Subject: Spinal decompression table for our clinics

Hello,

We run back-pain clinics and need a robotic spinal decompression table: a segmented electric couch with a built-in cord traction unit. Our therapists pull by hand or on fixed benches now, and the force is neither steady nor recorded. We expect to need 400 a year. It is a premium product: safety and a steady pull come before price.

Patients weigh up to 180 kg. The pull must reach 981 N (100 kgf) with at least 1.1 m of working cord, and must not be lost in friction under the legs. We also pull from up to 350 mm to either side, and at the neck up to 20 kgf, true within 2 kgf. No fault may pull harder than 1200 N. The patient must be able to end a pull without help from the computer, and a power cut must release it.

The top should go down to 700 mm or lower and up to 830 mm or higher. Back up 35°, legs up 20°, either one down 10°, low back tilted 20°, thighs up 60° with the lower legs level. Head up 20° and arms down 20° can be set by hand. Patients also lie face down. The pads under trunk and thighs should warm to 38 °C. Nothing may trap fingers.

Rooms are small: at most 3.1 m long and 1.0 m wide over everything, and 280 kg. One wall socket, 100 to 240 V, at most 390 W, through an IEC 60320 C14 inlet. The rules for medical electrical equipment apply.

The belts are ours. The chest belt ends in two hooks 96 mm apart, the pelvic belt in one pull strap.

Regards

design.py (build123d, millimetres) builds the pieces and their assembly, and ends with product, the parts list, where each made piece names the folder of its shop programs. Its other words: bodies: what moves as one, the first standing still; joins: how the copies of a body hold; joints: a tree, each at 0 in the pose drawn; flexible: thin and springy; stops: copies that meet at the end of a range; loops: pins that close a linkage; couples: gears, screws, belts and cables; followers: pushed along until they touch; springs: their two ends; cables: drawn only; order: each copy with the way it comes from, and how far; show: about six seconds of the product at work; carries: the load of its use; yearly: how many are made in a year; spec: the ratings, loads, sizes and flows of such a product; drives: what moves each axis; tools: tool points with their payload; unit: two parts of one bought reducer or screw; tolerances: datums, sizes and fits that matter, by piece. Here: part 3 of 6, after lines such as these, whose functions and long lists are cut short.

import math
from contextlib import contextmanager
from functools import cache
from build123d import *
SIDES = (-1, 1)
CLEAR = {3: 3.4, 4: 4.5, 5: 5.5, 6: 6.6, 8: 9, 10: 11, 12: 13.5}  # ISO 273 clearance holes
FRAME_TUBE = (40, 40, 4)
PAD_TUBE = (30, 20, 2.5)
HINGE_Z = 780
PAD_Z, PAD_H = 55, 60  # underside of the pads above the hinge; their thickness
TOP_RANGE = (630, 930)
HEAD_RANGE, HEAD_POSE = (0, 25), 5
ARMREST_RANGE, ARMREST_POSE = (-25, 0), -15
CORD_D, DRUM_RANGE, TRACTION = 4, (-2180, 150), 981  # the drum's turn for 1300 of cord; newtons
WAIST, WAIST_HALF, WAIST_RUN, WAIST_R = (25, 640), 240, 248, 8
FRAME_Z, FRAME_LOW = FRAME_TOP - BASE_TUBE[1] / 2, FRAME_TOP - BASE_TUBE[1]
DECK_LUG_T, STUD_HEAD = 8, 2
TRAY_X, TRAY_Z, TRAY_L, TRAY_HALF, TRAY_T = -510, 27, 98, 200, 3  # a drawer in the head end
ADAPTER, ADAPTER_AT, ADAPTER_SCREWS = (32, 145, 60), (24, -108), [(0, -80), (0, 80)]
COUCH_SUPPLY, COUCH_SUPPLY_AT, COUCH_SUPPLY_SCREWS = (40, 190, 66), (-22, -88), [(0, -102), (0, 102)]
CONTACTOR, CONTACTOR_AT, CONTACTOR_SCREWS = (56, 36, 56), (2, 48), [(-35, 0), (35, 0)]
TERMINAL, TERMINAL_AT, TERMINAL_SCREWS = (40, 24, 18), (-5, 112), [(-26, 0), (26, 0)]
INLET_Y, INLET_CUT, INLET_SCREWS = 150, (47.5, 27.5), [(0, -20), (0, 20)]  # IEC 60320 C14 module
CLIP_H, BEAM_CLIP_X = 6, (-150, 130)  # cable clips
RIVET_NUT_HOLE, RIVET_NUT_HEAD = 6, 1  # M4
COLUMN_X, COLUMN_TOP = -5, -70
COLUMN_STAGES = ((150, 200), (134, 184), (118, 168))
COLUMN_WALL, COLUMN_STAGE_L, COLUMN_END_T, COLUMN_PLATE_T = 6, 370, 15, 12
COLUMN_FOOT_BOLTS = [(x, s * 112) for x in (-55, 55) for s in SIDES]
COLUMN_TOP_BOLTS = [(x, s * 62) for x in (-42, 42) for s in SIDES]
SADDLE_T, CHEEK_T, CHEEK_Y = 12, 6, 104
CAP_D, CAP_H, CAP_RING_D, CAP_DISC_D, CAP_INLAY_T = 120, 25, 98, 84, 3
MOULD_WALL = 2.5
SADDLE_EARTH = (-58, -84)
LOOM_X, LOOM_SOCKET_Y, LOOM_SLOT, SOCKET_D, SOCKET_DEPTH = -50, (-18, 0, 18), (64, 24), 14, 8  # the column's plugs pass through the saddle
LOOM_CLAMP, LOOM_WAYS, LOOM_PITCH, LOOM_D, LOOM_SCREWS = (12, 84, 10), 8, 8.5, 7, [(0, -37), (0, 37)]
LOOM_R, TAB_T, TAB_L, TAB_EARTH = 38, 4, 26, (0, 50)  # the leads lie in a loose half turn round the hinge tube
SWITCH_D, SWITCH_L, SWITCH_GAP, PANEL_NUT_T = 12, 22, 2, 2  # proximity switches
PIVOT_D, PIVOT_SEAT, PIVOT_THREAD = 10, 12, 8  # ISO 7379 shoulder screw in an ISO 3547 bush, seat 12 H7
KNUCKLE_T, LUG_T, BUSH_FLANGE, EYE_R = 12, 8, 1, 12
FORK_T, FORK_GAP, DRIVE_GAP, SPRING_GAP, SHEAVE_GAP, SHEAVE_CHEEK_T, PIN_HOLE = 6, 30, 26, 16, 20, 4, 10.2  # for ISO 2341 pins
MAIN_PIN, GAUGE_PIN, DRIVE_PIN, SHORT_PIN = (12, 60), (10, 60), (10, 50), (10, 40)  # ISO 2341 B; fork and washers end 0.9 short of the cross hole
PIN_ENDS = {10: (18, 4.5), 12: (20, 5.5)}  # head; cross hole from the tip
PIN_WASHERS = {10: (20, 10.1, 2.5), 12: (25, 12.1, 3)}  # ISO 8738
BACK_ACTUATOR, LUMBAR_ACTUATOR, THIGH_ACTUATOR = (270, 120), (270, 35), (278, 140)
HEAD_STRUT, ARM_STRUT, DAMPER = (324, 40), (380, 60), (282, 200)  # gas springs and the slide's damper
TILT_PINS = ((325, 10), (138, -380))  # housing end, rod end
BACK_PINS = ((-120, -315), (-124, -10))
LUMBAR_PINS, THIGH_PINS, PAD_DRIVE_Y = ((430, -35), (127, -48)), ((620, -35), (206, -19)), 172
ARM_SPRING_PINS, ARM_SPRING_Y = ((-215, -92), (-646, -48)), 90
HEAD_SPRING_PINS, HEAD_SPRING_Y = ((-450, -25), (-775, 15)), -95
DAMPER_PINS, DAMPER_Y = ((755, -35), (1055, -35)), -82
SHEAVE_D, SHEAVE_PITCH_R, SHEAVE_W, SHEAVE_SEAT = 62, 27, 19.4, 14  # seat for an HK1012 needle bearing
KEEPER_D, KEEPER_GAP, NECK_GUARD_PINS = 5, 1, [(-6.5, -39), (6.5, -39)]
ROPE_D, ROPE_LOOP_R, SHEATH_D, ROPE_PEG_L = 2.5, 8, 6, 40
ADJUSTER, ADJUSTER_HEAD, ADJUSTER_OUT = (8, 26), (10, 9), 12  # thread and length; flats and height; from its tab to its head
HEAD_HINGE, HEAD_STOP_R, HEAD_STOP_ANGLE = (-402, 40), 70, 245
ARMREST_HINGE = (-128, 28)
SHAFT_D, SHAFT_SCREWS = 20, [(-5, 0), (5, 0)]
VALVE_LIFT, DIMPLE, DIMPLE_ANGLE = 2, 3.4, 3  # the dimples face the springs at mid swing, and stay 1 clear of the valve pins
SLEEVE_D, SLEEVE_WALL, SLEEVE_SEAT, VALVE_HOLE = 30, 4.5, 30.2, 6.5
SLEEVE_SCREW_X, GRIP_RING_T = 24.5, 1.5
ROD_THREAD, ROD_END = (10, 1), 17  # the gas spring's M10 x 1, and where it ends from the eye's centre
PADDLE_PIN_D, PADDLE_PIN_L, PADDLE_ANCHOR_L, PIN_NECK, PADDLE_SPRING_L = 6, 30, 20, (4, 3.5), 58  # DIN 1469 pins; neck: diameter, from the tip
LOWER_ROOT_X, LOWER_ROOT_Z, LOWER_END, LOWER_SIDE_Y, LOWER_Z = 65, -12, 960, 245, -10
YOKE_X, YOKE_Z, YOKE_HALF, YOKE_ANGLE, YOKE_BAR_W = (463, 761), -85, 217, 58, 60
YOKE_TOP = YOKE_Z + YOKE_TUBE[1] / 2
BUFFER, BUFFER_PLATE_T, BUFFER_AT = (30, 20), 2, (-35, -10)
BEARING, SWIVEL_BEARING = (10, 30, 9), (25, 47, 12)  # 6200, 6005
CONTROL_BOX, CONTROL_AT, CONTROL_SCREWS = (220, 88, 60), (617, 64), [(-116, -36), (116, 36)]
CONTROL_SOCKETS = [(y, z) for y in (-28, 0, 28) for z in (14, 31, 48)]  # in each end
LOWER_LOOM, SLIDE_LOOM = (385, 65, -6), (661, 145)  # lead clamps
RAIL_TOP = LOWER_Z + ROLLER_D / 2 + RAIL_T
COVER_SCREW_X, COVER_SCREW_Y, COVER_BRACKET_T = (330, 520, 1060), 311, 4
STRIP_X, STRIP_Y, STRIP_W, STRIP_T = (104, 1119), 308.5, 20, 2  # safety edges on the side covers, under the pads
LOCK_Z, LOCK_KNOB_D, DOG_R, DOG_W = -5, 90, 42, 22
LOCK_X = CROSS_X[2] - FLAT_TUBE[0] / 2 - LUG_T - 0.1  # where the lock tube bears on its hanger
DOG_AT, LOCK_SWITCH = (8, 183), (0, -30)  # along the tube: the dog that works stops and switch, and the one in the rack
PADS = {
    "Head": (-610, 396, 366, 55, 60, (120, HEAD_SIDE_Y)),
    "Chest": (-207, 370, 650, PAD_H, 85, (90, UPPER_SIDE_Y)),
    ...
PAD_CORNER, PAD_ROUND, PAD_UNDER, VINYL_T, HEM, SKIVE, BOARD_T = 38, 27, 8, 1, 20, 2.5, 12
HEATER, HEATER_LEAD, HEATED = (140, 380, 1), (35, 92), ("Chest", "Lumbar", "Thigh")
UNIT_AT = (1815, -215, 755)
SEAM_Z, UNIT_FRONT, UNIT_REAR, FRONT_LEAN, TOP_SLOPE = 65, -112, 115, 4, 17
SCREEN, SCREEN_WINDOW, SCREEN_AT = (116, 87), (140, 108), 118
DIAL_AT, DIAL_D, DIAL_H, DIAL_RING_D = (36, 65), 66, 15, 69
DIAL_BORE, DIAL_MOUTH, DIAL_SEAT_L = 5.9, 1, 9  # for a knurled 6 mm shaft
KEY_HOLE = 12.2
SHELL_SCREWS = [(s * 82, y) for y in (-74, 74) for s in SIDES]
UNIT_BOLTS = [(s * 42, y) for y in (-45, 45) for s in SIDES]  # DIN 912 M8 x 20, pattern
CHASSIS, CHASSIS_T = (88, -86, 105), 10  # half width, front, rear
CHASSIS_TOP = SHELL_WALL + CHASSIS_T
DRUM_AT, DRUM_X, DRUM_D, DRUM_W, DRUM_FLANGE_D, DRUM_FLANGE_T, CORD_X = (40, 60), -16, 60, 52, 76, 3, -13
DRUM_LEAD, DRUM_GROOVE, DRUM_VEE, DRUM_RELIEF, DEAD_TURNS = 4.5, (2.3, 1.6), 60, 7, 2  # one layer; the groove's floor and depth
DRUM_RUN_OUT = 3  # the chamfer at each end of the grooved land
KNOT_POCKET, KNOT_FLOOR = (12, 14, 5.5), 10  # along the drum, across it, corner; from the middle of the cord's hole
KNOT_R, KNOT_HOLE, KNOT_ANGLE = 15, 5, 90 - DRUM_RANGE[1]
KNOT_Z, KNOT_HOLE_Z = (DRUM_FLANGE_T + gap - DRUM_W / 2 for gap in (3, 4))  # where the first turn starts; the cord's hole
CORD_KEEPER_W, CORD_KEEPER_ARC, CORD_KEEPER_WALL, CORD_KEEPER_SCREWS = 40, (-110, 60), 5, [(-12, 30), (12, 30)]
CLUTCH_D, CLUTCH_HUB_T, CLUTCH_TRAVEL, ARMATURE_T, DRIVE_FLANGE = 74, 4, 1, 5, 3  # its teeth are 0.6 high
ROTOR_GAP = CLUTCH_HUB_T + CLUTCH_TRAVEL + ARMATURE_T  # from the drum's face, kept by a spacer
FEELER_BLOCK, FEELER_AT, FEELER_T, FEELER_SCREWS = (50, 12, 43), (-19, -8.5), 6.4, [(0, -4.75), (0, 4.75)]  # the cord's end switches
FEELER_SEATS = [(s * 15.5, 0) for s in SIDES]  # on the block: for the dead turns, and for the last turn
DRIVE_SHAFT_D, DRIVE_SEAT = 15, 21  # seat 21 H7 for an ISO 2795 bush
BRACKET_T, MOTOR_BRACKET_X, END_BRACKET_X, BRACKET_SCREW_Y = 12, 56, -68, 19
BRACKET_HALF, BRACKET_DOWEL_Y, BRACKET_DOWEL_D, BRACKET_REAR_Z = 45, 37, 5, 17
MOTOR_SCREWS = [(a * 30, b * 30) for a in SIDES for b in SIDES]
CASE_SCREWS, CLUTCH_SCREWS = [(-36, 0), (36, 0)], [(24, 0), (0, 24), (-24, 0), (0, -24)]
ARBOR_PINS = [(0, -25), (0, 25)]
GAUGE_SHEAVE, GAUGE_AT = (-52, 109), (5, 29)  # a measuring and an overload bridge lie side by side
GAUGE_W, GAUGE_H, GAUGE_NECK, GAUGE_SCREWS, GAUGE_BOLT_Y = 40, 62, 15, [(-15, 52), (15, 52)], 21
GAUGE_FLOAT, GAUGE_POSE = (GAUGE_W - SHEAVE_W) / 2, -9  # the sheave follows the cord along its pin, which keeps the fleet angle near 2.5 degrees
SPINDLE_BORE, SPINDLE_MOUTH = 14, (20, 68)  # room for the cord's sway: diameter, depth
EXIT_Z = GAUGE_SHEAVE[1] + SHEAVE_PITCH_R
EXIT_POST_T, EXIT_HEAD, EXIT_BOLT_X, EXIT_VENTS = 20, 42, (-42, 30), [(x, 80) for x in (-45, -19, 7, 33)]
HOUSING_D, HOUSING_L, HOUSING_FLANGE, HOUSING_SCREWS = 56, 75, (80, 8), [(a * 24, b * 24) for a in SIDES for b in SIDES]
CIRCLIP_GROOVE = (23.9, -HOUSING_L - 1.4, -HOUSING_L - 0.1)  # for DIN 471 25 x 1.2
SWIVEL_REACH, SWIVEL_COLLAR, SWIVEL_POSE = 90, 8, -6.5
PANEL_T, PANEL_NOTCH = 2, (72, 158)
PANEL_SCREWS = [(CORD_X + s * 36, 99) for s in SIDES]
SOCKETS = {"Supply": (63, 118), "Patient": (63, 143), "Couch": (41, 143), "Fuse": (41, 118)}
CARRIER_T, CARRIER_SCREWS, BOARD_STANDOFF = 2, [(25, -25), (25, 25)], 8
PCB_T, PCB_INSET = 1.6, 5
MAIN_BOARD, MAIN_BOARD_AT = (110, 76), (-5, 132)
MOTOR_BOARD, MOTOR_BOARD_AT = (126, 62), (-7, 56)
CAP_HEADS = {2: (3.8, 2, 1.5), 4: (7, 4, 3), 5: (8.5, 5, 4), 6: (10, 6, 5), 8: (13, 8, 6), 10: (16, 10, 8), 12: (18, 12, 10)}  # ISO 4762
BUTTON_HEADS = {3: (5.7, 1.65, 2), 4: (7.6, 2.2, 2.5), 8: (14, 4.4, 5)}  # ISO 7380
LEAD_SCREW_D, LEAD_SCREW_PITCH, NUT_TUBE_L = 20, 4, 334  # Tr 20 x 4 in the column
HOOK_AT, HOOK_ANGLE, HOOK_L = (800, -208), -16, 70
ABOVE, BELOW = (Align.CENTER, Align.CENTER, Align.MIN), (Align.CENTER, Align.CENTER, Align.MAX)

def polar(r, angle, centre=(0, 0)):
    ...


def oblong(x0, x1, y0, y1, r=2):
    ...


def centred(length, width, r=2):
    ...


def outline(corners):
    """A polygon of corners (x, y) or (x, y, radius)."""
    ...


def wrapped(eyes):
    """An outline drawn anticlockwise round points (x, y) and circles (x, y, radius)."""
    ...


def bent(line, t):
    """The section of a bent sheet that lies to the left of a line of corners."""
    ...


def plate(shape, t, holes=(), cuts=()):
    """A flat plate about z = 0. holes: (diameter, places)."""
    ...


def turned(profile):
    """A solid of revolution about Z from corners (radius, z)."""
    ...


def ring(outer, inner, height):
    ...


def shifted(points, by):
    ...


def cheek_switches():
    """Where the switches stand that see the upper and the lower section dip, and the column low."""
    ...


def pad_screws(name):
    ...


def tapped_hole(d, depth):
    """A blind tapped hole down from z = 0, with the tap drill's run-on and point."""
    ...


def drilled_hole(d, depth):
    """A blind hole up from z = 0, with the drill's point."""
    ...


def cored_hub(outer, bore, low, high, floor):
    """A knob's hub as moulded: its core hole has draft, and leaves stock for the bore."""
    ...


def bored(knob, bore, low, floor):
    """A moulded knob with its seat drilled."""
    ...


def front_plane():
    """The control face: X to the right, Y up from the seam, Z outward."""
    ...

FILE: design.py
def moulded_dial():
    r = DIAL_D / 2
    with BuildPart() as dial:
        revolve(Plane.XZ * bent([(r, 0), (r - 0.8, DIAL_H, 5), (0, DIAL_H)], MOULD_WALL), Axis.Z)
        split(bisect_by=Plane.XY)
        add(cored_hub(10, DIAL_BORE, DIAL_MOUTH, DIAL_H - 1, DIAL_H - MOULD_WALL))
        with Locations((*polar(17, 50), DIAL_H + 24)):  # finger dimple
            Sphere(25, rotation=(90, 0, 0), mode=Mode.SUBTRACT)
    return dial.part


def make_dial():
    return bored(moulded_dial(), DIAL_BORE, DIAL_MOUTH, DIAL_MOUTH + DIAL_SEAT_L)


def make_dial_light_ring():
    return ring(DIAL_RING_D, 40, CAP_INLAY_T)


def chassis_screws():
    """Thread-locked countersunk screws from below: M4 into feeler block and cord keeper, M6 into the brackets, M8 into the gauge beam and the exit post."""
    return {4: shifted(FEELER_SEATS, FEELER_AT) + shifted(CORD_KEEPER_SCREWS, (DRUM_X, DRUM_AT[0])), 6: under_brackets(BRACKET_SCREW_Y),
            8: [(CORD_X, GAUGE_SHEAVE[0] + s * GAUGE_BOLT_Y) for s in SIDES] + [(x, CHASSIS[2] - EXIT_POST_T / 2) for x in EXIT_BOLT_X]}


def under_brackets(reach):
    return [(x, DRUM_AT[0] + s * reach) for x in (MOTOR_BRACKET_X, END_BRACKET_X) for s in SIDES]


def post_screws():
    """Where the exit post is screwed to both brackets, which brace it: (x, z)."""
    return [(x, DRUM_AT[1] + s * BRACKET_REAR_Z) for x in (MOTOR_BRACKET_X, END_BRACKET_X) for s in SIDES]


def make_unit_chassis():
    with BuildPart() as chassis:
        add(plate(oblong(-CHASSIS[0], *CHASSIS, 4), CHASSIS_T, [(8, UNIT_BOLTS), (4, SHELL_SCREWS), (BRACKET_DOWEL_D, under_brackets(BRACKET_DOWEL_Y))]))
        for d, places in chassis_screws().items():
            with Locations(*[Plane((x, y, -CHASSIS_T / 2), z_dir=(0, 0, -1)) for x, y in places]):
                CounterSinkHole(CLEAR[d] / 2, 1.12 * d, counter_sink_angle=90)  # ISO 10642
    return chassis.part


def drive_bracket(holes):
    """A bearing bracket about the drum's axis."""
    foot, half = CHASSIS_TOP - DRUM_AT[1], BRACKET_HALF
    with BuildPart() as bracket:
        add(plate([(-half, foot), (half, foot), (half, half, 3), (-half, half, 8)], BRACKET_T, [(DRIVE_SEAT, [(0, 0)]), *holes]))
        with Locations(*[Plane((s * BRACKET_SCREW_Y, foot, 0), z_dir=(0, -1, 0)) for s in SIDES], *[Plane((half, s * BRACKET_REAR_Z, 0), z_dir=(1, 0, 0)) for s in SIDES]):
            add(tapped_hole(6, 14), mode=Mode.SUBTRACT)
        with Locations(*[Plane((s * BRACKET_DOWEL_Y, foot, 0), z_dir=(0, 1, 0)) for s in SIDES]):
            add(drilled_hole(BRACKET_DOWEL_D, 7), mode=Mode.SUBTRACT)
    return bracket.part


def make_motor_bracket():
    return drive_bracket([(CLEAR[6], MOTOR_SCREWS), (4, CASE_SCREWS)])


def make_end_bracket():
    return drive_bracket([(4, CASE_SCREWS + CARRIER_SCREWS)])


def drum_blank():
    """The grooved land is chamfered at both ends, so that the crest runs out stoutly."""
    r, rim, z, seat = DRUM_D / 2, DRUM_FLANGE_D / 2, DRUM_W / 2, DRIVE_SEAT / 2
    cheek, land = DRUM_FLANGE_T - z, DRUM_FLANGE_T + DRUM_RELIEF - z
    half = [(seat, 0.5 - z), (seat + 0.5, -z), (rim - 0.5, -z), (rim, 0.5 - z), (rim, cheek), (r, cheek), (r, land), (r + DRUM_GROOVE[1], land + DRUM_RUN_OUT)]
    return turned(half + [(x, -y) for x, y in half[::-1]])


def drum_groove_turn():
    r, floor, flank = DRUM_D / 2 + 0.05, DRUM_GROOVE[0] / 2, DRUM_GROOVE[1] + 0.1
    mouth = floor + flank * math.tan(math.radians(DRUM_VEE / 2))
    with BuildPart() as turn:
        with BuildLine():
            Helix(DRUM_LEAD, DRUM_LEAD, r)
        with BuildSketch(Plane.XZ):
            Polygon((r, floor), (r, -floor), (r + flank, -mouth), (r + flank, mouth), align=None)
        sweep(is_frenet=True)
    return turn.part


def knot_planes():
    """The middle of the cord's hole, which crosses the barrel beside the bush, and the floor of the knot's pocket. Z points the way the cord leaves."""
    side = KNOT_ANGLE - math.degrees(math.acos(2 * KNOT_R / DRUM_D))
    hole = Plane((*polar(KNOT_R, side), KNOT_HOLE_Z), (0, 0, 1), (*polar(1, side + 90), 0))
    beside_flange = DRUM_FLANGE_T - DRUM_W / 2 + KNOT_POCKET[0] / 2 + 0.3
    return hole, Plane(hole.location * Pos(beside_flange - KNOT_HOLE_Z, 0, -KNOT_FLOOR))

def make_cord_drum():
    z, (hole, pocket) = DRUM_W / 2, knot_planes()
    with BuildPart() as drum:
        add(drum_blank())
        with Locations(*[Pos(0, 0, KNOT_Z + k * DRUM_LEAD) * Rot(0, 0, KNOT_ANGLE) for k in range(round(-2 * KNOT_Z / DRUM_LEAD))]):
            add(drum_groove_turn(), mode=Mode.SUBTRACT)
        with Locations(*[(x, y, z) for x, y in CLUTCH_SCREWS]):
            add(tapped_hole(4, 10), mode=Mode.SUBTRACT)
        with Locations(*[(x, y, -z) for x, y in ARBOR_PINS]):
            add(drilled_hole(4.5, 5), mode=Mode.SUBTRACT)
        with BuildSketch(pocket):  # it opens on the barrel, under the dead turns: a cord is changed with the drive in place
            RectangleRounded(*KNOT_POCKET)
        extrude(amount=-DRUM_D / 2, mode=Mode.SUBTRACT)
        with Locations(hole):
            Cylinder(KNOT_HOLE / 2, DRUM_D, mode=Mode.SUBTRACT)
    return drum.part


def make_cord_keeper():
    """About the drum's axis. It stands closer to the crests than the cord is thick, so that no slack turn leaves its groove."""
    r, foot = DRUM_D / 2 + CORD_D + KEEPER_GAP, CHASSIS_TOP - DRUM_AT[1]
    (front, _), (nose, top), rear = *[polar(r, angle) for angle in CORD_KEEPER_ARC], r + CORD_KEEPER_WALL
    with BuildPart() as keeper:
        add(plate([(front, foot), (rear, foot), (rear, top + 3, 18), (nose, top + 3), (nose, 0), (front, 0)], CORD_KEEPER_W, [(2 * r, [(0, 0)])]))
        with Locations(*[Plane((y, foot, x), z_dir=(0, -1, 0)) for x, y in CORD_KEEPER_SCREWS]):
            add(tapped_hole(4, 12), mode=Mode.SUBTRACT)
    return keeper.part


def feeler_places():
    """The cord switches lie flat on their block: X toward the drum, Y along it, the way the cord advances as it is wound on."""
    return [Plane((*seat, FEELER_BLOCK[2] + FEELER_T / 2), (0, 1, 0), (0, 0, -1)).location for seat in FEELER_SEATS]


def make_feeler_block():
    with BuildPart() as post:
        Box(*FEELER_BLOCK, align=ABOVE)
        with Locations(*[Plane((*seat, 0), z_dir=(0, 0, -1)) for seat in FEELER_SEATS]):
            add(tapped_hole(4, 12), mode=Mode.SUBTRACT)
        with Locations(*[(place * Pos(*p, FEELER_T / 2)).position for place in feeler_places() for p in FEELER_SCREWS]):
            add(tapped_hole(2, 7), mode=Mode.SUBTRACT)
    return post.part


def make_gauge_beam():
    neck = GAUGE_NECK / 2
    half = [(30, 0), (30, 15, 2), (neck, 15, 7.5), (neck, 43, 7.5), (23, 43, 2), (23, GAUGE_H, 2)]
    with BuildPart() as beam:
        add(plate(half + [(-c[0], *c[1:]) for c in half[::-1]], GAUGE_W))
        with Locations(*[Plane((*p, s * GAUGE_W / 2), z_dir=(0, 0, s)) for p in GAUGE_SCREWS for s in SIDES]):
            add(tapped_hole(6, 12), mode=Mode.SUBTRACT)
        with Locations(*[Plane((s * GAUGE_BOLT_Y, 0, 0), z_dir=(0, 1, 0)) for s in SIDES]):
            Cylinder(8 / 2, 18, align=ABOVE, mode=Mode.SUBTRACT)
    return beam.part


def make_gauge_cheek():
    screws = shifted(GAUGE_SCREWS, (0, CHASSIS_TOP - GAUGE_SHEAVE[1]))
    return plate(wrapped([(0, 0, 14), *[(*p, 8) for p in screws]]), SHEAVE_CHEEK_T, [(PIN_HOLE, [(0, 0)]), (CLEAR[6], screws)])


def on_post(points):
    """Places (x, z) of the unit on the exit post, which is seen from the rear."""
    return [(CORD_X - x, z - EXIT_Z, *r) for x, z, *r in points]


def make_exit_post():
    left, right, neck = END_BRACKET_X - 10, MOTOR_BRACKET_X + 10, CORD_X + EXIT_HEAD
    shoulder, top = DRUM_AT[1] + BRACKET_HALF, EXIT_Z + EXIT_HEAD
    edge = [(right, CHASSIS_TOP), (left, CHASSIS_TOP), (left, top, 10), (neck, top, 10), (neck, shoulder, 6), (right, shoulder, 3)]
    with BuildPart() as post:
        add(plate(on_post(edge), EXIT_POST_T, [(HOUSING_D, [(0, 0)]), (6, HOUSING_SCREWS), (20, on_post(EXIT_VENTS))]))
        with Locations(*[(x, z, EXIT_POST_T / 2) for x, z in on_post(post_screws())]):
            CounterSinkHole(CLEAR[6] / 2, 1.12 * 6, counter_sink_angle=90)  # ISO 10642
        with Locations(*[Plane((x, z, 0), z_dir=(0, -1, 0)) for x, z in on_post([(x, CHASSIS_TOP) for x in EXIT_BOLT_X])]):
            add(tapped_hole(8, 18), mode=Mode.SUBTRACT)
        with Locations(*[(x, z, EXIT_POST_T / 2) for x, z in on_post(PANEL_SCREWS)]):
            add(tapped_hole(4, 10), mode=Mode.SUBTRACT)
    return post.part


def make_swivel_housing():
    """Its spigot stands in the exit post, and it holds a ball bearing in each end."""
    r, rim, (_, outer, width), low = HOUSING_D / 2 - 0.02, HOUSING_FLANGE[0] / 2, SWIVEL_BEARING, -HOUSING_L
    seat, back = outer / 2 - 0.01, -EXIT_POST_T - HOUSING_FLANGE[1]
    with BuildPart() as housing:
        add(turned([(seat + 0.5, low), (r - 0.8, low), (r, low + 0.8), (r, back), (rim - 0.5, back), (rim, back + 0.5), (rim, -EXIT_POST_T - 0.5), (rim - 0.5, -EXIT_POST_T),
                    (r, -EXIT_POST_T), (r, -0.8), (r - 0.8, 0), (seat + 0.5, 0), (seat, -0.5), (seat, -width), (seat - 3, -width), (seat - 3, low + width), (seat, low + width), (seat, low + 0.5)]))
        with Locations(*HOUSING_SCREWS):
            Hole(CLEAR[6] / 2)
    return housing.part


def make_swivel_spindle():
    r, nose, collar, (root, low, clip) = SWIVEL_BEARING[0] / 2, SHEAVE_GAP / 2, SWIVEL_COLLAR, CIRCLIP_GROOVE
    bore, mouth, step = SPINDLE_BORE / 2, SPINDLE_MOUTH[0] / 2, clip - 5 + SPINDLE_MOUTH[1]
    return turned([(mouth, clip - 4.2), (mouth + 0.8, clip - 5), (r - 0.8, clip - 5), (r, clip - 4.2), (r, low), (root / 2, low), (root / 2, clip), (r, clip), (r, 0),
                   (15.5, 0), (16, 0.5), (16, collar - 0.5), (15.5, collar), (nose, collar), (nose, collar + 29), (nose - 1, collar + 30), (bore + 1, collar + 30), (bore, collar + 29),
                   (bore, step + 0.6 * (mouth - bore)), (mouth, step)])


def swivel_keeper():
    """A pin over the sheave's rim keeps a slack cord in the groove."""
    return polar((SHEAVE_D + KEEPER_D) / 2 + KEEPER_GAP, 40, (-SHEAVE_PITCH_R, SWIVEL_REACH))


def make_swivel_cheek():
    eye = (-SHEAVE_PITCH_R, SWIVEL_REACH)
    edge = wrapped([(-14, SWIVEL_COLLAR), (14, SWIVEL_COLLAR), (14, 42), (*swivel_keeper(), 7), (*eye, 16)])
    return plate(edge, SHEAVE_CHEEK_T, [(PIN_HOLE, [eye]), (KEEPER_D, [swivel_keeper()])])


def make_rear_panel():
    vents = [oblong(x + shift - 1.5, x + shift + 1.5, z - 10, z + 10, 1) for x, z in EXIT_VENTS for shift in (-6.5, 0, 6.5)]
    holes = [(37, [(CORD_X, EXIT_Z)]), (CLEAR[4], PANEL_SCREWS), (KEY_HOLE, list(SOCKETS.values()))]
    return plate(oblong(-PANEL_NOTCH[0] - 10, PANEL_NOTCH[0] + 10, SEAM_Z - 12, PANEL_NOTCH[1] + 6, 4), PANEL_T, holes, vents)


def board_screws(size):
    return [(a * (size[0] / 2 - PCB_INSET), b * (size[1] / 2 - PCB_INSET)) for a in SIDES for b in SIDES]


def make_board_carrier():
    standoffs = shifted(board_screws(MAIN_BOARD), MAIN_BOARD_AT) + shifted(board_screws(MOTOR_BOARD), MOTOR_BOARD_AT)
    return plate(oblong(-74, 76, 20, 174, 5), CARRIER_T, [(4.2, standoffs), (CLEAR[4], shifted(CARRIER_SCREWS, DRUM_AT))])


def make_main_board():
    with BuildPart() as board:
        extrude(outline(centred(*MAIN_BOARD)), PCB_T)
        with Locations(*board_screws(MAIN_BOARD)):
            Hole(3.2 / 2)
    return board.part


def make_motor_board():
    with BuildPart() as board:
        extrude(outline(centred(*MOTOR_BOARD)), PCB_T)
        with Locations(*board_screws(MOTOR_BOARD)):
            Hole(3.2 / 2)
    return board.part


# ---------------------------------------------------------------- Standard parts
def keyed(profile, key, top, depth):
    """A turned screw with a hexagon socket."""
    with BuildPart() as screw:
        add(turned(profile))
        with BuildSketch(Plane.XY.offset(top)):
            RegularPolygon(key / 2, 6, major_radius=False)
        extrude(amount=-depth, mode=Mode.SUBTRACT)
    return screw.part


def make_cap_screw(d, length):
    head, h, key = CAP_HEADS[d]
    return keyed([(0, -length), (d / 2, -length), (d / 2, 0), (head / 2, 0), (head / 2, 0.9 * h), (0.45 * head, h), (0, h)], key, h, 0.55 * h)


def make_button_screw(d, length):
    head, h, key = BUTTON_HEADS[d]
    return keyed([(0, -length), (d / 2, -length), (d / 2, 0), (head / 2, 0), (head / 2, 0.2 * h), (0.7 * key, h), (0, h)], key, h, 0.6 * h)


def make_countersunk_screw(d, length):
    return keyed([(0, -length), (d / 2, -length), (d / 2, -0.62 * d), (1.12 * d, 0), (0, 0)], d / 2 + 1, 0, 0.4 * d)


def make_tapping_screw():
    return keyed([(0, -13), (2.1, -11), (2.1, 0), (4, 0), (4, 3.5, 2), (0, 3.5)], 2.5, 3.5, 2)


def make_shoulder_screw(length):
    shank = [(0, -13), (4, -13), (4, -2.8), (3.1, -2.8), (3.1, 0), (4.98, 0), (4.98, length)]
    return keyed(shank + [(8, length), (8, length + 6.3), (7.3, length + 7), (0, length + 7)], 5, length + 7, 4)


def make_nut(d, flats, height, flange=0):
    with BuildPart() as nut:
        with BuildSketch():
            RegularPolygon(flats / 2, 6, major_radius=False)
        extrude(amount=height)
        if flange:
            Cylinder(flange / 2, 1, align=ABOVE)
        Hole(d / 2)
    return nut.part


def make_washer(outer, inner, height):
    return ring(outer, inner, height)


def make_cable_adjuster():
    """A hollow screw; the sheath ends in its head."""
    (d, length), (flats, head) = ADJUSTER, ADJUSTER_HEAD
    with BuildPart() as adjuster:
        with BuildSketch():
            RegularPolygon(flats / 2, 6, major_radius=False)
            Circle(SHEATH_D / 2 + 0.1, mode=Mode.SUBTRACT)
        extrude(amount=head)
        Cylinder(d / 2, length, align=BELOW)
        Hole(ROPE_D / 2 + 0.5)
    return adjuster.part


def make_grommet(hole, wall=3):
    """About the wall's middle."""
    r, lip, z = hole / 2, 1.4, -wall / 2
    half = [(r - lip, z - 1.5), (r + lip, z - 1.5, 1), (r + lip, z), (r, z)]
    return turned(half + [(c[0], -c[1], *c[2:]) for c in half[::-1]])


def make_flanged_bush(bore, outer, length, flange, t):
    return turned([(bore / 2, 0), (flange / 2, 0), (flange / 2, t), (outer / 2, t), (outer / 2, length), (bore / 2, length)])


def make_clevis_pin(d, length):
    r, (head, hole) = d / 2 - 0.02, PIN_ENDS[d]
    with BuildPart() as pin:
        add(turned([(0, -length), (d / 2 - 1, -length), (r, 1.5 - length), (r, 0), (head / 2, 0), (head / 2, 3), (head / 2 - 1, 4), (0, 4)]))
        with Locations(Plane((0, 0, hole - length), z_dir=(0, 1, 0))):
            Cylinder(3.2 / 2, 2 * d, mode=Mode.SUBTRACT)
    return pin.part


def make_split_pin(d):
    """About the axis, Z, of a clevis pin of this diameter; its legs are bent apart."""
    r = d / 2
    half = [(0, -r - 1.4), (8, -r - 6), (8.5, -r - 5.1), (1, -r - 0.6), (1, r + 0.6)]
    with BuildPart() as pin:
        with BuildSketch():
            Polygon(*half, *[(-x, y) for x, y in half[:0:-1]], align=None)
            with Locations((0, r + 3)):
                Circle(2.8)
                Circle(1.5, mode=Mode.SUBTRACT)
        extrude(amount=1, both=True)
    return pin.part


def make_dowel(d, length):
    return turned([(0, 0), (d / 2 - 0.3, 0), (d / 2, 0.8), (d / 2, length - 0.8), (d / 2 - 0.3, length), (0, length)])


def make_necked_pin(length):
    """From its neck, where a spring's eye hangs, along Z."""
    r, neck, tip = PADDLE_PIN_D / 2, PIN_NECK[0] / 2, -PIN_NECK[1]
    return turned([(0, tip), (r, tip, 1), (r, -0.8), (neck, -0.8), (neck, 0.8), (r, 0.8), (r, tip + length - 0.6), (r - 0.3, tip + length), (0, tip + length)])


def make_paddle_spring():
    """Along X, from pin to pin."""
    r, wire = 5, 1.2
    eye_x = r - wire - PIN_NECK[0] / 2
    with BuildPart() as spring:
        with BuildSketch():
            with Locations((eye_x, 0), (PADDLE_SPRING_L - eye_x, 0)):
                Circle(r)
                Circle(r - wire, mode=Mode.SUBTRACT)
        extrude(amount=wire / 2, both=True)
        add(along_x(oblong(r - wire, r, 4, PADDLE_SPRING_L - 4, 0)))
    return spring.part


def make_buffer_foot():
    return turned([(0, -10), (4, -10), (4, 0), (BUFFER[0] / 2, 0), (BUFFER[0] / 2, BUFFER_PLATE_T), (0, BUFFER_PLATE_T)])


def make_saddle_grommet():
    (length, width), lip = LOOM_SLOT, 3
    with BuildPart() as grommet:
        for z, height, more in ((0, SADDLE_T, 0), (SADDLE_T, 1.5, lip)):
            with BuildSketch(Plane.XY.offset(z)):
                SlotOverall(length + more, width + more, rotation=90)
                SlotOverall(length - lip, width - lip, rotation=90, mode=Mode.SUBTRACT)
            extrude(amount=height)
    return grommet.part


def loom_way(k):
    return LOOM_PITCH * (k - (LOOM_WAYS - 1) / 2)


def make_loom_clamp():
    """It is screwed down on z = 0 over leads that run along X, so that no plug is threaded through."""
    with BuildPart() as clamp:
        extrude(outline(centred(*LOOM_CLAMP[:2])), LOOM_CLAMP[2])
        with BuildSketch(Plane.YZ):
            with GridLocations(LOOM_PITCH, 0, LOOM_WAYS, 1):
                SlotOverall(2 * LOOM_D, LOOM_D, rotation=90)
        extrude(amount=LOOM_CLAMP[0], both=True, mode=Mode.SUBTRACT)
        with Locations(*LOOM_SCREWS):
            Hole(CLEAR[4] / 2)
    return clamp.part


def make_tee_nut():
    return turned([(3, -10.7), (3.85, -10.7), (3.85, 0), (9.5, 0), (9.5, 1.3), (3, 1.3)])  # without its prongs


def make_weld_stud():
    return turned([(0, 0), (9, 0), (9, STUD_HEAD), (2.5, STUD_HEAD), (2.5, STUD_HEAD + 16), (0, STUD_HEAD + 16)])


def make_rivet_nut():
    r, top = RIVET_NUT_HOLE / 2, RIVET_NUT_HEAD
    return turned([(2, -10), (r, -10), (r, 0), (4.5, 0), (4.5, top), (2.35, top), (2.35, -5.5), (2, -5.5)])  # without the fold that setting forms


def make_cable_clip():
    """It stands on z = 0, and holds a lead along X."""
    with BuildPart() as clip:
        extrude(outline(centred(18, 18)), 1.5)
        with BuildSketch(Plane.YZ):
            with Locations((0, CLIP_H)):
                Circle(5.5)
                Circle(4, mode=Mode.SUBTRACT)
                Rectangle(3, 8, align=(Align.CENTER, Align.MIN), mode=Mode.SUBTRACT)
        extrude(amount=4, both=True)
    return clip.part


def make_circlip():
    with BuildPart() as clip:
        with BuildSketch():
            with Locations((0, 0.6)):
                Circle(14.35)
            with Locations((0, -13.5)):
                RectangleRounded(12, 5.4, 2)
            Circle(23.9 / 2, mode=Mode.SUBTRACT)
            Rectangle(4.2, 20, align=(Align.CENTER, Align.MAX), mode=Mode.SUBTRACT)
        extrude(amount=1.2)
    return clip.part


def make_grip_ring():
    with BuildPart() as clip:
        with BuildSketch():
            with Locations((0, 1.2)):
                Circle(SLEEVE_D / 2 + 4.5)
            Circle(SLEEVE_D / 2, mode=Mode.SUBTRACT)
            Rectangle(3, SLEEVE_D, align=(Align.CENTER, Align.MAX), mode=Mode.SUBTRACT)
        extrude(amount=GRIP_RING_T / 2, both=True)
    return clip.part


def make_rubber_rest():
    return turned([(0, -2), (10, -2), (10, 0), (0, 0)])


def make_levelling_foot():
    return turned([(0, 0), (25, 0), (25, 5), (10, 14), (6, 14), (6, 64), (0, 64)])


def make_tube_plug(section):
    w, h, wall = section
    with BuildPart() as plug:
        extrude(outline(centred(w, h, 2 * wall)), 5)
        fillet(plug.faces().sort_by(Axis.Z)[-1].edges(), 2)
        extrude(outline(centred(w - 2 * wall, h - 2 * wall, wall)), -14)  # without its ribs
    return plug.part


def make_snap_hook():
    with BuildPart() as hook:
        path = wrapped([(12, 0, 8.5), (HOOK_L - 17.5, 0, 14)]).wire()
        with BuildSketch(Plane(path @ 0, z_dir=path % 0)):
            Circle(3.5)
        sweep(path=path)
    return hook.part


# ---------------------------------------------------------------- Bought drives
def along_x(profile, y=0):
    """A solid of revolution about a line along X, from corners (radius, x)."""
    return Pos(0, y) * Rot(0, 90, 0) * turned(profile)


def block(corners, low, high, blend=0):
    with BuildPart() as part:
        extrude(Plane.XY.offset(low) * outline(corners), high - low)
        if blend:
            fillet(part.faces().sort_by(Axis.Z)[-1].edges(), blend)
    return part.part


def keyed_socket():
    """The room for a latching plug, down from z = 0."""
    with BuildPart() as room:
        with BuildSketch():
            Circle(SOCKET_D / 2)
            with Locations((0, SOCKET_D / 2)):
                Rectangle(3, 3, mode=Mode.SUBTRACT)
        extrude(amount=-SOCKET_DEPTH)
    return room.part


def column_profile(stage, low):
    x, y = COLUMN_STAGES[stage]
    with BuildPart() as profile:
        add(block(centred(x, y, 16), low, low + COLUMN_STAGE_L))
        add(block(centred(x - 2 * COLUMN_WALL, y - 2 * COLUMN_WALL, 11), low, low + COLUMN_STAGE_L), mode=Mode.SUBTRACT)
        if stage < 2:  # slide ways for the next stage
            inner = COLUMN_STAGES[stage + 1][0] / 2 + 0.1
            add([block(oblong(*sorted((a * inner, a * (inner + 4))), s * 45 - 10, s * 45 + 10, 0), low, low + COLUMN_STAGE_L) for a in SIDES for s in SIDES])
            inner = COLUMN_STAGES[stage + 1][1] / 2 + 0.1
            add([block(oblong(-10, 10, *sorted((s * inner, s * (inner + 4))), 0), low, low + COLUMN_STAGE_L) for s in SIDES])
    return profile.part


def make_column_base_stage():
    with BuildPart() as stage:
        add(block(centred(COLUMN_STAGES[0][0], 250, 6), 0, COLUMN_END_T))
        with Locations(*COLUMN_FOOT_BOLTS):
            Hole(CLEAR[10] / 2)
        add(column_profile(0, COLUMN_END_T))
        add(ring(36, LEAD_SCREW_D + 0.2, COLUMN_END_T + NUT_TUBE_L))
    return stage.part


def make_column_middle_stage():
    return column_profile(1, 0)


def make_column_top_stage():
    with BuildPart() as stage:
        add(block(centred(*COLUMN_STAGES[2], 16), -COLUMN_END_T, 0))
        with Locations(*COLUMN_TOP_BOLTS):
            Hole(10 / 2)
        with Locations(*[(LOOM_X - COLUMN_X, y) for y in LOOM_SOCKET_Y]):
            add(keyed_socket(), mode=Mode.SUBTRACT)
        add(column_profile(2, -COLUMN_END_T - COLUMN_STAGE_L))
        add(block(oblong(-34, 34, -80, 34, 14), -COLUMN_END_T - 44, -COLUMN_END_T))  # the gear case's cradle
        add(block(oblong(-30, 30, -76, 30, 12), -COLUMN_END_T - 40, -COLUMN_END_T), mode=Mode.SUBTRACT)
        add(block(oblong(-27, 27, -75, 22, 20), -COLUMN_END_T - 45, -COLUMN_END_T - 39), mode=Mode.SUBTRACT)
    return stage.part


def make_column_motor():
    with BuildPart() as motor:
        add(block(oblong(-30, 30, -76, 30, 12), -40, 0))
        with Locations((0, -48, -40)):
            Cylinder(26, 120, align=BELOW)
        add(turned([(0, -40), (6.05, -40), (6.05, -26.05), (10.1, -26.05), (10.1, -19.95), (0, -19.95)]), mode=Mode.SUBTRACT)
    return motor.part


def make_column_screw():
    r, tip = LEAD_SCREW_D / 2, -39 - NUT_TUBE_L
    return turned([(0, tip), (r, tip), (r, -40.1), (6, -40.1), (6, -26), (r, -26), (r, -20), (0, -20)])


def eye(r, width, reach, bore=PIVOT_D + 0.1):
    """A strut's eye about Y, with a neck along X."""
    with BuildPart() as part:
        with BuildSketch(Plane.XZ):
            Circle(r)
            with Locations((reach / 2, 0)):
                Rectangle(abs(reach), 2 * r - 6)
            Circle(bore / 2, mode=Mode.SUBTRACT)
        extrude(amount=width / 2, both=True)
    return part.part


def strut_sizes(actuator):
    """Tube and rod radius, and where the gear case starts and ends."""
    return (17, 12, 30, 62) if actuator in (LUMBAR_ACTUATOR, THIGH_ACTUATOR) else (20, 14, 22, 78)


def actuator_eye(actuator, reach):
    (pin, _), gap = (DRIVE_PIN, DRIVE_GAP) if actuator in (LUMBAR_ACTUATOR, THIGH_ACTUATOR) else (MAIN_PIN, FORK_GAP)
    return eye(pin + 2, gap - 0.6, reach, pin + 0.1)


def make_actuator_tube(actuator):
    (r, rod, _, start), end = strut_sizes(actuator), actuator[0] - 26
    return along_x([(rod + 0.1, start), (r, start), (r, end - 14), (r + 1.5, end - 14), (r + 1.5, end - 2), (r, end), (rod + 0.1, end)])


def make_actuator_motor(actuator):
    r, _, start, end = strut_sizes(actuator)
    with BuildPart() as motor:
        add(actuator_eye(actuator, start + 1))
        if actuator in (LUMBAR_ACTUATOR, THIGH_ACTUATOR):  # spur gears to a motor beside the tube
            add(block(oblong(start, end, -58, 19, 5), -21, 21))
            add(along_x([(0, end), (19, end), (19, end + 90, 4), (0, end + 90)], -38))
        else:  # a worm gear to a motor across it
            add(block(oblong(start, end, -25, 25, 6), -24, 24))
            add(Pos((start + end) / 2, 0) * Rot(90, 0, 0) * turned([(0, 24), (23, 24), (27, 30), (27, 100, 5), (0, 100)]))
    return motor.part


def make_actuator_rod(actuator):
    _, r, _, end = strut_sizes(actuator)
    with BuildPart() as rod:
        add(actuator_eye(actuator, -19))
        add(along_x([(0, end + 2 - actuator[0]), (r, end + 2 - actuator[0]), (r, -18), (0, -18)]))
    return rod.part


def make_gas_spring_tube(d, length, depth=130):
    with BuildPart() as cylinder:
        add(eye(10, SPRING_GAP - 0.6, 25))
        add(along_x([(0, 24), (d / 2, 24, 4), (d / 2, length, 3), (5.05, length), (5.05, length - depth), (0, length - depth)]))
    return cylinder.part


def make_slide_damper_rod():
    with BuildPart() as rod:
        add(eye(10, SPRING_GAP - 0.6, -25))
        add(along_x([(0, -DAMPER[1] - 45), (5, -DAMPER[1] - 45), (5, -24), (0, -24)]))
    return rod.part


def make_head_spring_rod():
    with BuildPart() as rod:
        add(eye(11, SHEAVE_GAP - 0.6, -38))
        add(along_x([(0, -170), (5, -170), (5, -37), (0, -37)]))
        add(make_head_spring_lever(), mode=Mode.SUBTRACT)
    return rod.part


def make_head_spring_lever():
    with BuildPart() as lever:
        extrude(Plane.YZ.offset(-34) * outline([(8, 4), (-22, 4, 8), (-62, 34, 4), (-69, 25, 4), (-25, -5, 8), (8, -5)]), 16)
    return lever.part


def make_arm_spring_rod():
    r = ROD_THREAD[0] / 2
    return along_x([(0, -200), (r, -200), (r, -ROD_END), (2.05, -ROD_END), (2.05, -33), (0, -33)])


def make_valve_pin():
    tip = VALVE_LIFT - SHAFT_D / 2
    return along_x([(0, -30), (2, -30), (2, tip, 1.9), (0, tip)])


def make_parallel_key():
    """DIN 6885 A 5 x 5 x 25, where it lies in the gear motor's shaft."""
    with BuildPart() as key:
        with BuildSketch(Plane((0, DRIVE_SHAFT_D / 2 - 3, -28.5), (0, 0, 1), (0, 1, 0))):
            SlotOverall(25, 5)
        extrude(amount=5)
    return key.part


def make_cord_motor():
    with BuildPart() as motor:
        add(block(centred(88, 88, 10), 0, 46, 4))
        add(Pos(8, 43, 23) * Rot(-90, 0, 0) * turned([(0, 0), (22, 0), (22, 4), (26, 4), (26, 90, 4), (18, 90), (18, 102, 2), (0, 102)]))  # motor and encoder
        with Locations(*MOTOR_SCREWS):
            Cylinder(6 / 2, 12, align=ABOVE, mode=Mode.SUBTRACT)
        add(turned([(0, 0), (7.55, 0), (7.55, 14.95), (24.5, 14.95), (24.5, 31.05), (0, 31.05)]), mode=Mode.SUBTRACT)
    return motor.part


def make_cord_motor_shaft():
    r, tip = DRIVE_SHAFT_D / 2 - 0.02, END_BRACKET_X - MOTOR_BRACKET_X - BRACKET_T + 1
    with BuildPart() as shaft:
        add(turned([(0, tip), (r - 1, tip), (r, tip + 1), (r, 15), (24, 15), (24, 31), (0, 31)]))  # with the worm wheel
        add(make_parallel_key(), mode=Mode.SUBTRACT)
    return shaft.part


def eared(profile, low):
    """A round case with a 3 thick strap for two screws."""
    with BuildPart() as case:
        add(turned(profile))
        with BuildSketch(Plane.XY.offset(low)):
            SlotCenterToCenter(math.dist(*CASE_SCREWS), 12)
            Circle(profile[0][0], mode=Mode.SUBTRACT)
            with Locations(*CASE_SCREWS):
                Circle(CLEAR[4] / 2, mode=Mode.SUBTRACT)
        extrude(amount=3)
    return case.part


def make_clutch_coil():
    return eared([(14, -15.7), (30, -15.7), (30, 0), (14, 0)], -3)


def make_clutch_rotor():
    with BuildPart() as rotor:
        add(turned([(DRIVE_SHAFT_D / 2, 0), (CLUTCH_D / 2, 0), (CLUTCH_D / 2, 14), (12, 14), (12, 26.8), (DRIVE_SHAFT_D / 2, 26.8)]))
        add(block(oblong(-2.5, 2.5, 0, 9.8, 0), 0, 27), mode=Mode.SUBTRACT)
    return rotor.part


def clutch_spline(play=0):
    with BuildSketch() as spline:
        Circle(17.5 + play)
        for angle in (45, 135):
            Rectangle(44 + 2 * play, 8 + 2 * play, rotation=angle)
    return spline.sketch


def make_clutch_hub():
    with BuildPart() as hub:
        Cylinder(CLUTCH_D / 2, CLUTCH_HUB_T, align=ABOVE)
        extrude(clutch_spline(), ROTOR_GAP - 0.3)
        Hole(28 / 2)
        with Locations(*CLUTCH_SCREWS):
            Hole(CLEAR[4] / 2)
    return hub.part


def make_clutch_armature():
    """It slides on the hub's spline; the clutch's own springs draw it out of the rotor's teeth."""
    with BuildPart() as armature:
        Cylinder(CLUTCH_D / 2, ARMATURE_T, align=ABOVE)
        extrude(clutch_spline(0.05), ARMATURE_T, mode=Mode.SUBTRACT)
        with Locations(*CLUTCH_SCREWS):
            Hole(8.5 / 2)
    return armature.part


def make_rewind_case():
    return eared([(14, 0), (31, 0), (31, 15), (14, 15)], 0)


def make_rewind_arbor():
    with BuildPart() as arbor:
        add(turned([(7.6, 3.2), (13.9, 3.2), (13.9, 15.3), (29, 15.3), (29, 17), (7.6, 17)]))
        with Locations(*[(x, y, 17) for x, y in ARBOR_PINS]):
            Cylinder(4.4 / 2, 6.5, align=ABOVE)
    return arbor.part


# ---------------------------------------------------------------- Bought electrics
def footed(size, screws):
    """A case on a 3 thick foot with two screw holes."""
    reach = [max(size[k], 2 * max(abs(p[k]) for p in screws) + 14) for k in (0, 1)]
    with BuildPart() as case:
        add(block(centred(*reach, 4), 0, 3))
        with Locations(*screws):
            Hole(CLEAR[4] / 2)
        add(block(centred(*size[:2], 4), 3, size[2], 3))
    return case.part


def make_mains_adapter():
    return footed(ADAPTER, ADAPTER_SCREWS)


def make_couch_supply():
    return footed(COUCH_SUPPLY, COUCH_SUPPLY_SCREWS)


def make_terminal_block():
    return footed(TERMINAL, TERMINAL_SCREWS)


def make_couch_contactor():
    return footed(CONTACTOR, CONTACTOR_SCREWS)


def make_control_box():
    with BuildPart() as box:
        add(footed(CONTROL_BOX, CONTROL_SCREWS))
        with Locations(*[Plane((s * CONTROL_BOX[0] / 2, y, z), (0, s, 0), (s, 0, 0)) for y, z in CONTROL_SOCKETS for s in SIDES]):
            add(keyed_socket(), mode=Mode.SUBTRACT)
    return box.part


def make_proximity_switch():
    """Its sensing face lies on z = 0."""
    return turned([(0, 0), (SWITCH_D / 2, 0), (SWITCH_D / 2, SWITCH_L - 3), (3, SWITCH_L), (0, SWITCH_L)])


def make_cord_switch_case():
    return plate(oblong(-2.9, 7.3, -9.9, 9.9, 0.5), FEELER_T, [(2.35, FEELER_SCREWS)])


def make_cord_switch_lever():
    """About its hinge, with its roller."""
    with BuildPart() as lever:
        with BuildSketch():
            add(wrapped([(0, 0, 0.3), (3.5, 15.5, 0.3)]))
            add(wrapped([(3.3, 14.6, 0.6), (6.8, 14.6, 1.2)]))
            with Locations((6.8, 14.6)):
                Circle(2.4)
        extrude(amount=DRUM_LEAD / 2, both=True)
    return lever.part


def make_earth_terminal():
    with BuildPart() as terminal:
        extrude(wrapped([(0, 0, 4), (9, -2), (9, 2)]), 1)
        Hole(4.3 / 2)
        add(block(oblong(8, 16, -2, 2, 0), 0, 4))
    return terminal.part


def make_mains_inlet():
    with BuildPart() as inlet:
        add(block([(-26, -15.5, 2), (0, -26.5, 6), (26, -15.5, 2), (26, 15.5, 2), (0, 26.5, 6), (-26, 15.5, 2)], 0, 3))
        add(block(centred(INLET_CUT[0] - 0.4, INLET_CUT[1] - 0.4), -30, 0))
        add(block(oblong(7, 21, -10, 10, 1), 3, 7, 1))  # rocker
        add(block(oblong(-22, -5, -12, 12), -14, 3), mode=Mode.SUBTRACT)
        with Locations(*INLET_SCREWS):
            Hole(CLEAR[3] / 2)
    return inlet.part


def make_light_strip():
    return block(centred(WAIST[1] - WAIST[0], 10, 0), 0, 3)


def make_safety_edge():
    screws = [(x, COVER_SCREW_Y - STRIP_Y) for x in COVER_SCREW_X]
    return plate(oblong(*STRIP_X, -STRIP_W / 2, STRIP_W / 2), STRIP_T, [(9, screws)])


def make_pad_heater():
    return block(centred(*HEATER[:2], 5), -HEATER[2], 0)


def make_hand_control():
    with BuildPart() as handset:
        add(block(centred(160, 52, 14), 0, 20, 6))
        with Locations((0, 0, 20)):
            with GridLocations(22, 20, 6, 2):
                Cylinder(7, 2)
    return handset.part


def make_patient_switch():
    return turned([(0, -20), (6, -20), (11, -10), (11, 0), (14, 0), (14, 66, 4), (7, 66), (7, 71, 2), (0, 71)])


def make_strain_gauge():
    return block(centred(8, 12, 0), 0, 0.4)


def make_touch_screen():
    with BuildPart() as screen:
        add(block(centred(SCREEN_WINDOW[0] + 10, SCREEN_WINDOW[1] + 10, 4), 0, 1))
        add(block(centred(SCREEN_WINDOW[0] - 1, SCREEN_WINDOW[1] - 1), -10, 0))
        add(block(centred(*SCREEN, 0), 0.4, 1), mode=Mode.SUBTRACT)
    return screen.part


def make_push_key():
    return turned([(0, -18), (6, -18), (6, 0), (11, 0), (10.5, 2), (8.5, 2), (8.5, 1), (8, 1), (8, 4, 1.5), (0, 4)])


def make_panel_socket():
    return turned([(0, -16), (6, -16), (6, 0), (8, 0), (8, 6, 1), (3, 6), (3, -4), (0, -4)])


def make_fuse_holder():
    return turned([(0, -28), (5, -28), (5, -12), (6, -12), (6, 0), (8, 0), (8, 3), (6, 3), (6, 9, 1), (0, 9)])


def make_encoder_body():
    with BuildPart() as body:
        add(block(centred(12, 12, 1), -6.5, 0))
        add(ring(7, 6.05, 7))
    return body.part


def make_encoder_shaft():
    return ring(5.98, 0, 17.5)  # without its knurl


# ---------------------------------------------------------------- Links, and the order in which their pieces go on
PLACES, BODIES, JOINS, ORDER = {}, {}, [], []
BENCHES = [ORDER]
UP, DOWN, HEADWARD, FOOTWARD, NEAR, FAR = (0, 0, 1), (0, 0, -1), (-1, 0, 0), (1, 0, 0), (0, -1, 0), (0, 1, 0)
OUTWARD = [NEAR, FAR]


def numbers(vector):
    return [round(v, 4) + 0.0 for v in vector]


class Link:
    """A rigid body, and the frame in which its pieces are placed."""

    def __init__(self, name, frame=Location()):
        self.name, self.frame = name, frame
        BODIES.setdefault(name, [])

    def at(self, *point):
        return numbers((self.frame * Pos(*point)).position)

    def way(self, direction):
        return numbers((self.frame * Pos(*direction)).position - self.frame.position)

    def put(self, piece, places=(Location(),), way=None, travel=70, step=None, **joins):
        """Places copies, each in a step of its own; they come from "way", or else along their own Z.
        A join names copies that all are joined to, or lists of copies that they take in turn."""
        names = []
        for k, place in enumerate(places):
            PLACES.setdefault(piece, []).append(self.frame * place)
            name = f"{piece}-{len(PLACES[piece])}"
            names.append(name)
            for kind, others in joins.items():
                JOINS.extend([name, other if isinstance(other, str) else other[k % len(other)], kind] for other in others)
            direction = way[k % len(way)] if isinstance(way, list) else way or tuple(Plane(place).z_dir)
            if step == "same":
                BENCHES[-1][-1]["put"].append(name)
            else:
                BENCHES[-1].append({"put": [name], **(step or {"from": self.way(direction), "travel": travel})})
        BODIES[self.name] += names
        return names


@contextmanager
def built_aside(group, way, travel):
    BENCHES.append([])
    yield
    ORDER.append({"group": group, "steps": BENCHES.pop()})
    BENCHES[-1].append({"put": ["@" + group], "from": list(way), "travel": travel})


def side_plate(point, y):
    """A plate that stands along the couch, at (x, z)."""
    return Pos(point[0], y, point[1]) * Rot(90, 0, 0)


def side_plates(point, y, middle=0):
    return [side_plate(point, middle + s * y) for s in SIDES]


def end_plate(x, y=0, z=0):
    """A plate that stands across the couch."""
    return Plane((x, y, z), FAR, FOOTWARD).location


def across(x, half, z):
    return Pos(x, -half, z) * Rot(0, 0, 90)

def facing(way, x, y, z):
    return Plane((x, y, z), FAR if way[0] else FOOTWARD, way).location


def both_sides(point, y):
    """Two places at (x, z) whose Z points outward."""
    return [facing(way, point[0], way[1] * y, point[1]) for way in OUTWARD]


def tilted(hinge, angle):
    return Pos(hinge[0], 0, hinge[1]) * Rot(0, angle, 0) * Pos(-hinge[0], 0, -hinge[1])


def strut(name, pins, y, pose=Location(), roll=0):
    """The two links of a strut, each about its pin, with X from the first pin to the second."""
    start, end = Vector(pins[0][0], y, pins[0][1]), (pose * Pos(pins[1][0], y, pins[1][1])).position
    turn = Rot(0, -math.degrees(math.atan2(end.Z - start.Z, end.X - start.X)), 0) * Rot(roll, 0, 0)
    return Link(f"{name} tube", TOP * Pos(start) * turn), Link(f"{name} rod", TOP * Pos(end) * turn)


def yoke_leg_frame(x, side):
    """X up the leg, Z out of its inner face."""
    return Pos(x, side * YOKE_HALF, YOKE_Z) * Rot(0, 0, side * 90) * Rot(0, -YOKE_ANGLE, 0)


def put_actuator(kind, links, *path):
    links[0].put(f"{kind} actuator motor", step={"path": [list(move) for move in path]})
    links[0].put(f"{kind} actuator tube", step="same")
    links[1].put(f"{kind} actuator rod", step="same")


def put_clevis(link, place, pin=DRIVE_PIN, beyond=()):
    """A clevis pin through a fork that is centred on place, with a washer on each side and its split pin."""
    (d, length), half = pin, {MAIN_PIN: FORK_GAP / 2 + LUG_T, GAUGE_PIN: GAUGE_W / 2 + SHEAVE_CHEEK_T, DRIVE_PIN: DRIVE_GAP / 2 + FORK_T, SHORT_PIN: SPRING_GAP / 2 + FORK_T}[pin]
    axis, seat = Plane(place).z_dir, half + PIN_WASHERS[d][2]
    for piece, at, travel in ((f"Pin washer {d}", half, 16), (f"Clevis pin {d}x{length}", seat, length + 2), (f"Pin washer {d}", -seat, -12)):
        link.put(piece, [place * Pos(0, 0, at)], step={"path": [link.way(tuple(axis * travel)), *beyond]})
    link.put(f"Split pin {d}", [place * Pos(0, 0, seat - length + PIN_ENDS[d][1])], step={"in_place": "opened"})


def put_bushes(link, places, seats, piece="Pivot bush"):
    return link.put(piece, places, [tuple(-Plane(p).z_dir) for p in places], 14, press=[seats])  # bushes come oversize for an H7 seat; drawn as fitted


def put_grommets(link, piece, section, x, ys, z):
    """Grommets in both walls of a cross tube."""
    link.put(piece, [facing(way, x + way[0] * (section[0] - section[2]) / 2, y, z) for y in ys for way in (HEADWARD, FOOTWARD)], travel=8)


def put_sheave(sheave, link, place, way, pin=SHORT_PIN):
    with built_aside(sheave.name, link.way(way), 80):
        wheel = sheave.put("Cord sheave")
        sheave.put("Needle bearing", [Pos(0, 0, -6)], press=wheel)
    put_clevis(link, place, pin)


def put_fixed_sheave(name, link, place, way):
    sheave = Link(f"{name} sheave", link.frame * place)
    put_sheave(sheave, link, place, way)
    WHEELS.append((sheave, link))


def put_adjuster(link, place, travel):
    """An end of the neck cord's sheath, screwed into a tab at place and locked."""
    with built_aside(f"{link.name} adjuster", link.way(tuple(Plane(place).z_dir)), travel):
        link.put("Cable adjuster", [place * Pos(0, 0, ADJUSTER_OUT)])
        link.put("Nut M8", [place], tuple(-Plane(place).z_dir))


def put_earth(link, place):
    """A frame's earth screw, on a spot that is masked from the coat."""
    link.put("Earth terminal", [place], travel=100)
    link.put("Serrated washer M4", [place * Pos(0, 0, 1)], travel=100)
    link.put("Screw M4x8", [place * Pos(0, 0, 2)], travel=100)


def put_switch(link, piece, place, wall):
    """A proximity switch through a wall; place is its sensing face, with Z toward its lead."""
    link.put("Panel nut M12", [place], tuple(-Plane(place).z_dir), 8)
    link.put(piece, [place], travel=SWITCH_L + 2)
    link.put("Panel nut M12", [place * Pos(0, 0, PANEL_NUT_T + wall)], travel=SWITCH_L)


def put_loom_clamp(link, place):
    link.put("Loom clamp", [place], travel=20)
    link.put("Screw M4x16", [place * Pos(*p, LOOM_CLAMP[2]) for p in LOOM_SCREWS], travel=30)


def put_pad(link, name, y=0, section=PAD_TUBE):
    place = Pos(PADS[name][0], y, PAD_Z)
    with built_aside(f"{name.lower()} pad {len(PLACES.get(f'{name} pad board', [])) + 1}", link.way(UP), 120):
        board = link.put(f"{name} pad board", [place])
        link.put("Tee nut", [place * Pos(*p, BOARD_T) for p in pad_screws(name)])
        foam = link.put(f"{name} pad foam", [place], glue=board)
        if name in HEATED:
            link.put("Pad heater", [place * Pos(0, 0, PAD_H - VINYL_T)], glue=foam)
        link.put(f"{name} pad cover", [place], glue=board + foam)  # the hem's staples are left out
    link.put("Screw M6x12", [place * facing(DOWN, *p, -section[2]) for p in pad_screws(name)], travel=400)


TOP, UNIT = Pos(0, 0, HINGE_Z), Pos(*UNIT_AT)
LIFT_RANGE = [height - HINGE_Z - PAD_Z - PAD_H for height in TOP_RANGE]
HEAD_TILT, ARMREST_TILT = tilted(HEAD_HINGE, HEAD_POSE), tilted(ARMREST_HINGE, ARMREST_POSE)
MAIN_FORK_Y, FORK_Y = (FORK_GAP + LUG_T) / 2, (DRIVE_GAP + FORK_T) / 2
SPRING_FORK_Y, CHEEK_FORK_Y = (SPRING_GAP + FORK_T) / 2, (SHEAVE_GAP + SHEAVE_CHEEK_T) / 2
WHEELS = []  # links that turn freely about their own Z, each with the link that carries it

base, unit = Link("base"), Link("base", UNIT)
centre, upper, lower, carriage, lumbar, thigh, calf = (Link(name, TOP) for name in ("centre", "upper", "lower", "carriage", "lumbar", "thigh", "calf"))
head, armrest = Link("head", TOP * HEAD_TILT), Link("armrest", TOP * ARMREST_TILT)
release = Link("release", armrest.frame * Pos(ARM_SPRING_PINS[1][0], 0, ARM_SPRING_PINS[1][1]))
lock = Link("lock", TOP * end_plate(LOCK_X, 0, LOCK_Z))
middle_stage = Link("middle stage", Pos(COLUMN_X, 0, FRAME_LOW + COLUMN_END_T + 4 - LIFT_RANGE[0] / 2))
lift_screw = Link("lift screw", TOP * Pos(COLUMN_X, 0, COLUMN_TOP - COLUMN_END_T))
back_drive, tilt_drive = strut("back drive", BACK_PINS, 0, roll=180), strut("tilt drive", TILT_PINS, 0)
lumbar_drive, thigh_drive = strut("lumbar drive", LUMBAR_PINS, PAD_DRIVE_Y), strut("thigh drive", THIGH_PINS, -PAD_DRIVE_Y, roll=180)
head_spring = strut("head spring", HEAD_SPRING_PINS, HEAD_SPRING_Y, HEAD_TILT)
slide_damper = strut("slide damper", DAMPER_PINS, DAMPER_Y)
arm_springs = [strut(f"{side} arm spring", ARM_SPRING_PINS, s * ARM_SPRING_Y, ARMREST_TILT) for side, s in zip(("near", "far"), SIDES)]
valves = [Link(f"{side} valve", rod.frame) for side, (_, rod) in zip(("near", "far"), arm_springs)]
calf_links = [Link(f"{side} calf link", TOP) for side in ("near", "far")]
drum = Link("drum", UNIT * end_plate(0, *DRUM_AT))
clutch = Link("clutch", drum.frame)
gauge_sheave = Link("gauge sheave", UNIT * end_plate(CORD_X + GAUGE_POSE, *GAUGE_SHEAVE))
swivel = Link("swivel", UNIT * Pos(CORD_X, CHASSIS[2], EXIT_Z) * Rot(0, SWIVEL_POSE, 0))
dial = Link("dial", UNIT * front_plane().location * Pos(*DIAL_AT))
saddle_earth = Pos(COLUMN_X, 0, COLUMN_TOP + SADDLE_T) * Pos(*SADDLE_EARTH) * Rot(0, 0, 90)
control_tray, supply_tray = Pos(*CONTROL_AT, YOKE_TOP + TAB_T), Pos(TRAY_X, 0, TRAY_Z)
saddle_loom = Plane((-LOOM_R + LOOM_D / 2, 0, COLUMN_TOP + SADDLE_T + TAB_L), UP, HEADWARD).location
root_loom, lower_loom = Pos(LOWER_ROOT_X, 0, LOWER_ROOT_Z + FRAME_TUBE[1] / 2), Pos(*LOWER_LOOM)
slide_loom = facing(DOWN, *SLIDE_LOOM, RAIL_TOP - TAB_T)
cheek_switch_places = [facing(FAR, x, CHEEK_Y - PANEL_NUT_T, z) for x, z in cheek_switches()]
lock_switch = end_plate(LOCK_X + 0.1 - PANEL_NUT_T, LOCK_SWITCH[0], LOCK_Z + LOCK_SWITCH[1])
VANE_Y = CHEEK_Y - PANEL_NUT_T - SWITCH_GAP - TAB_T / 2
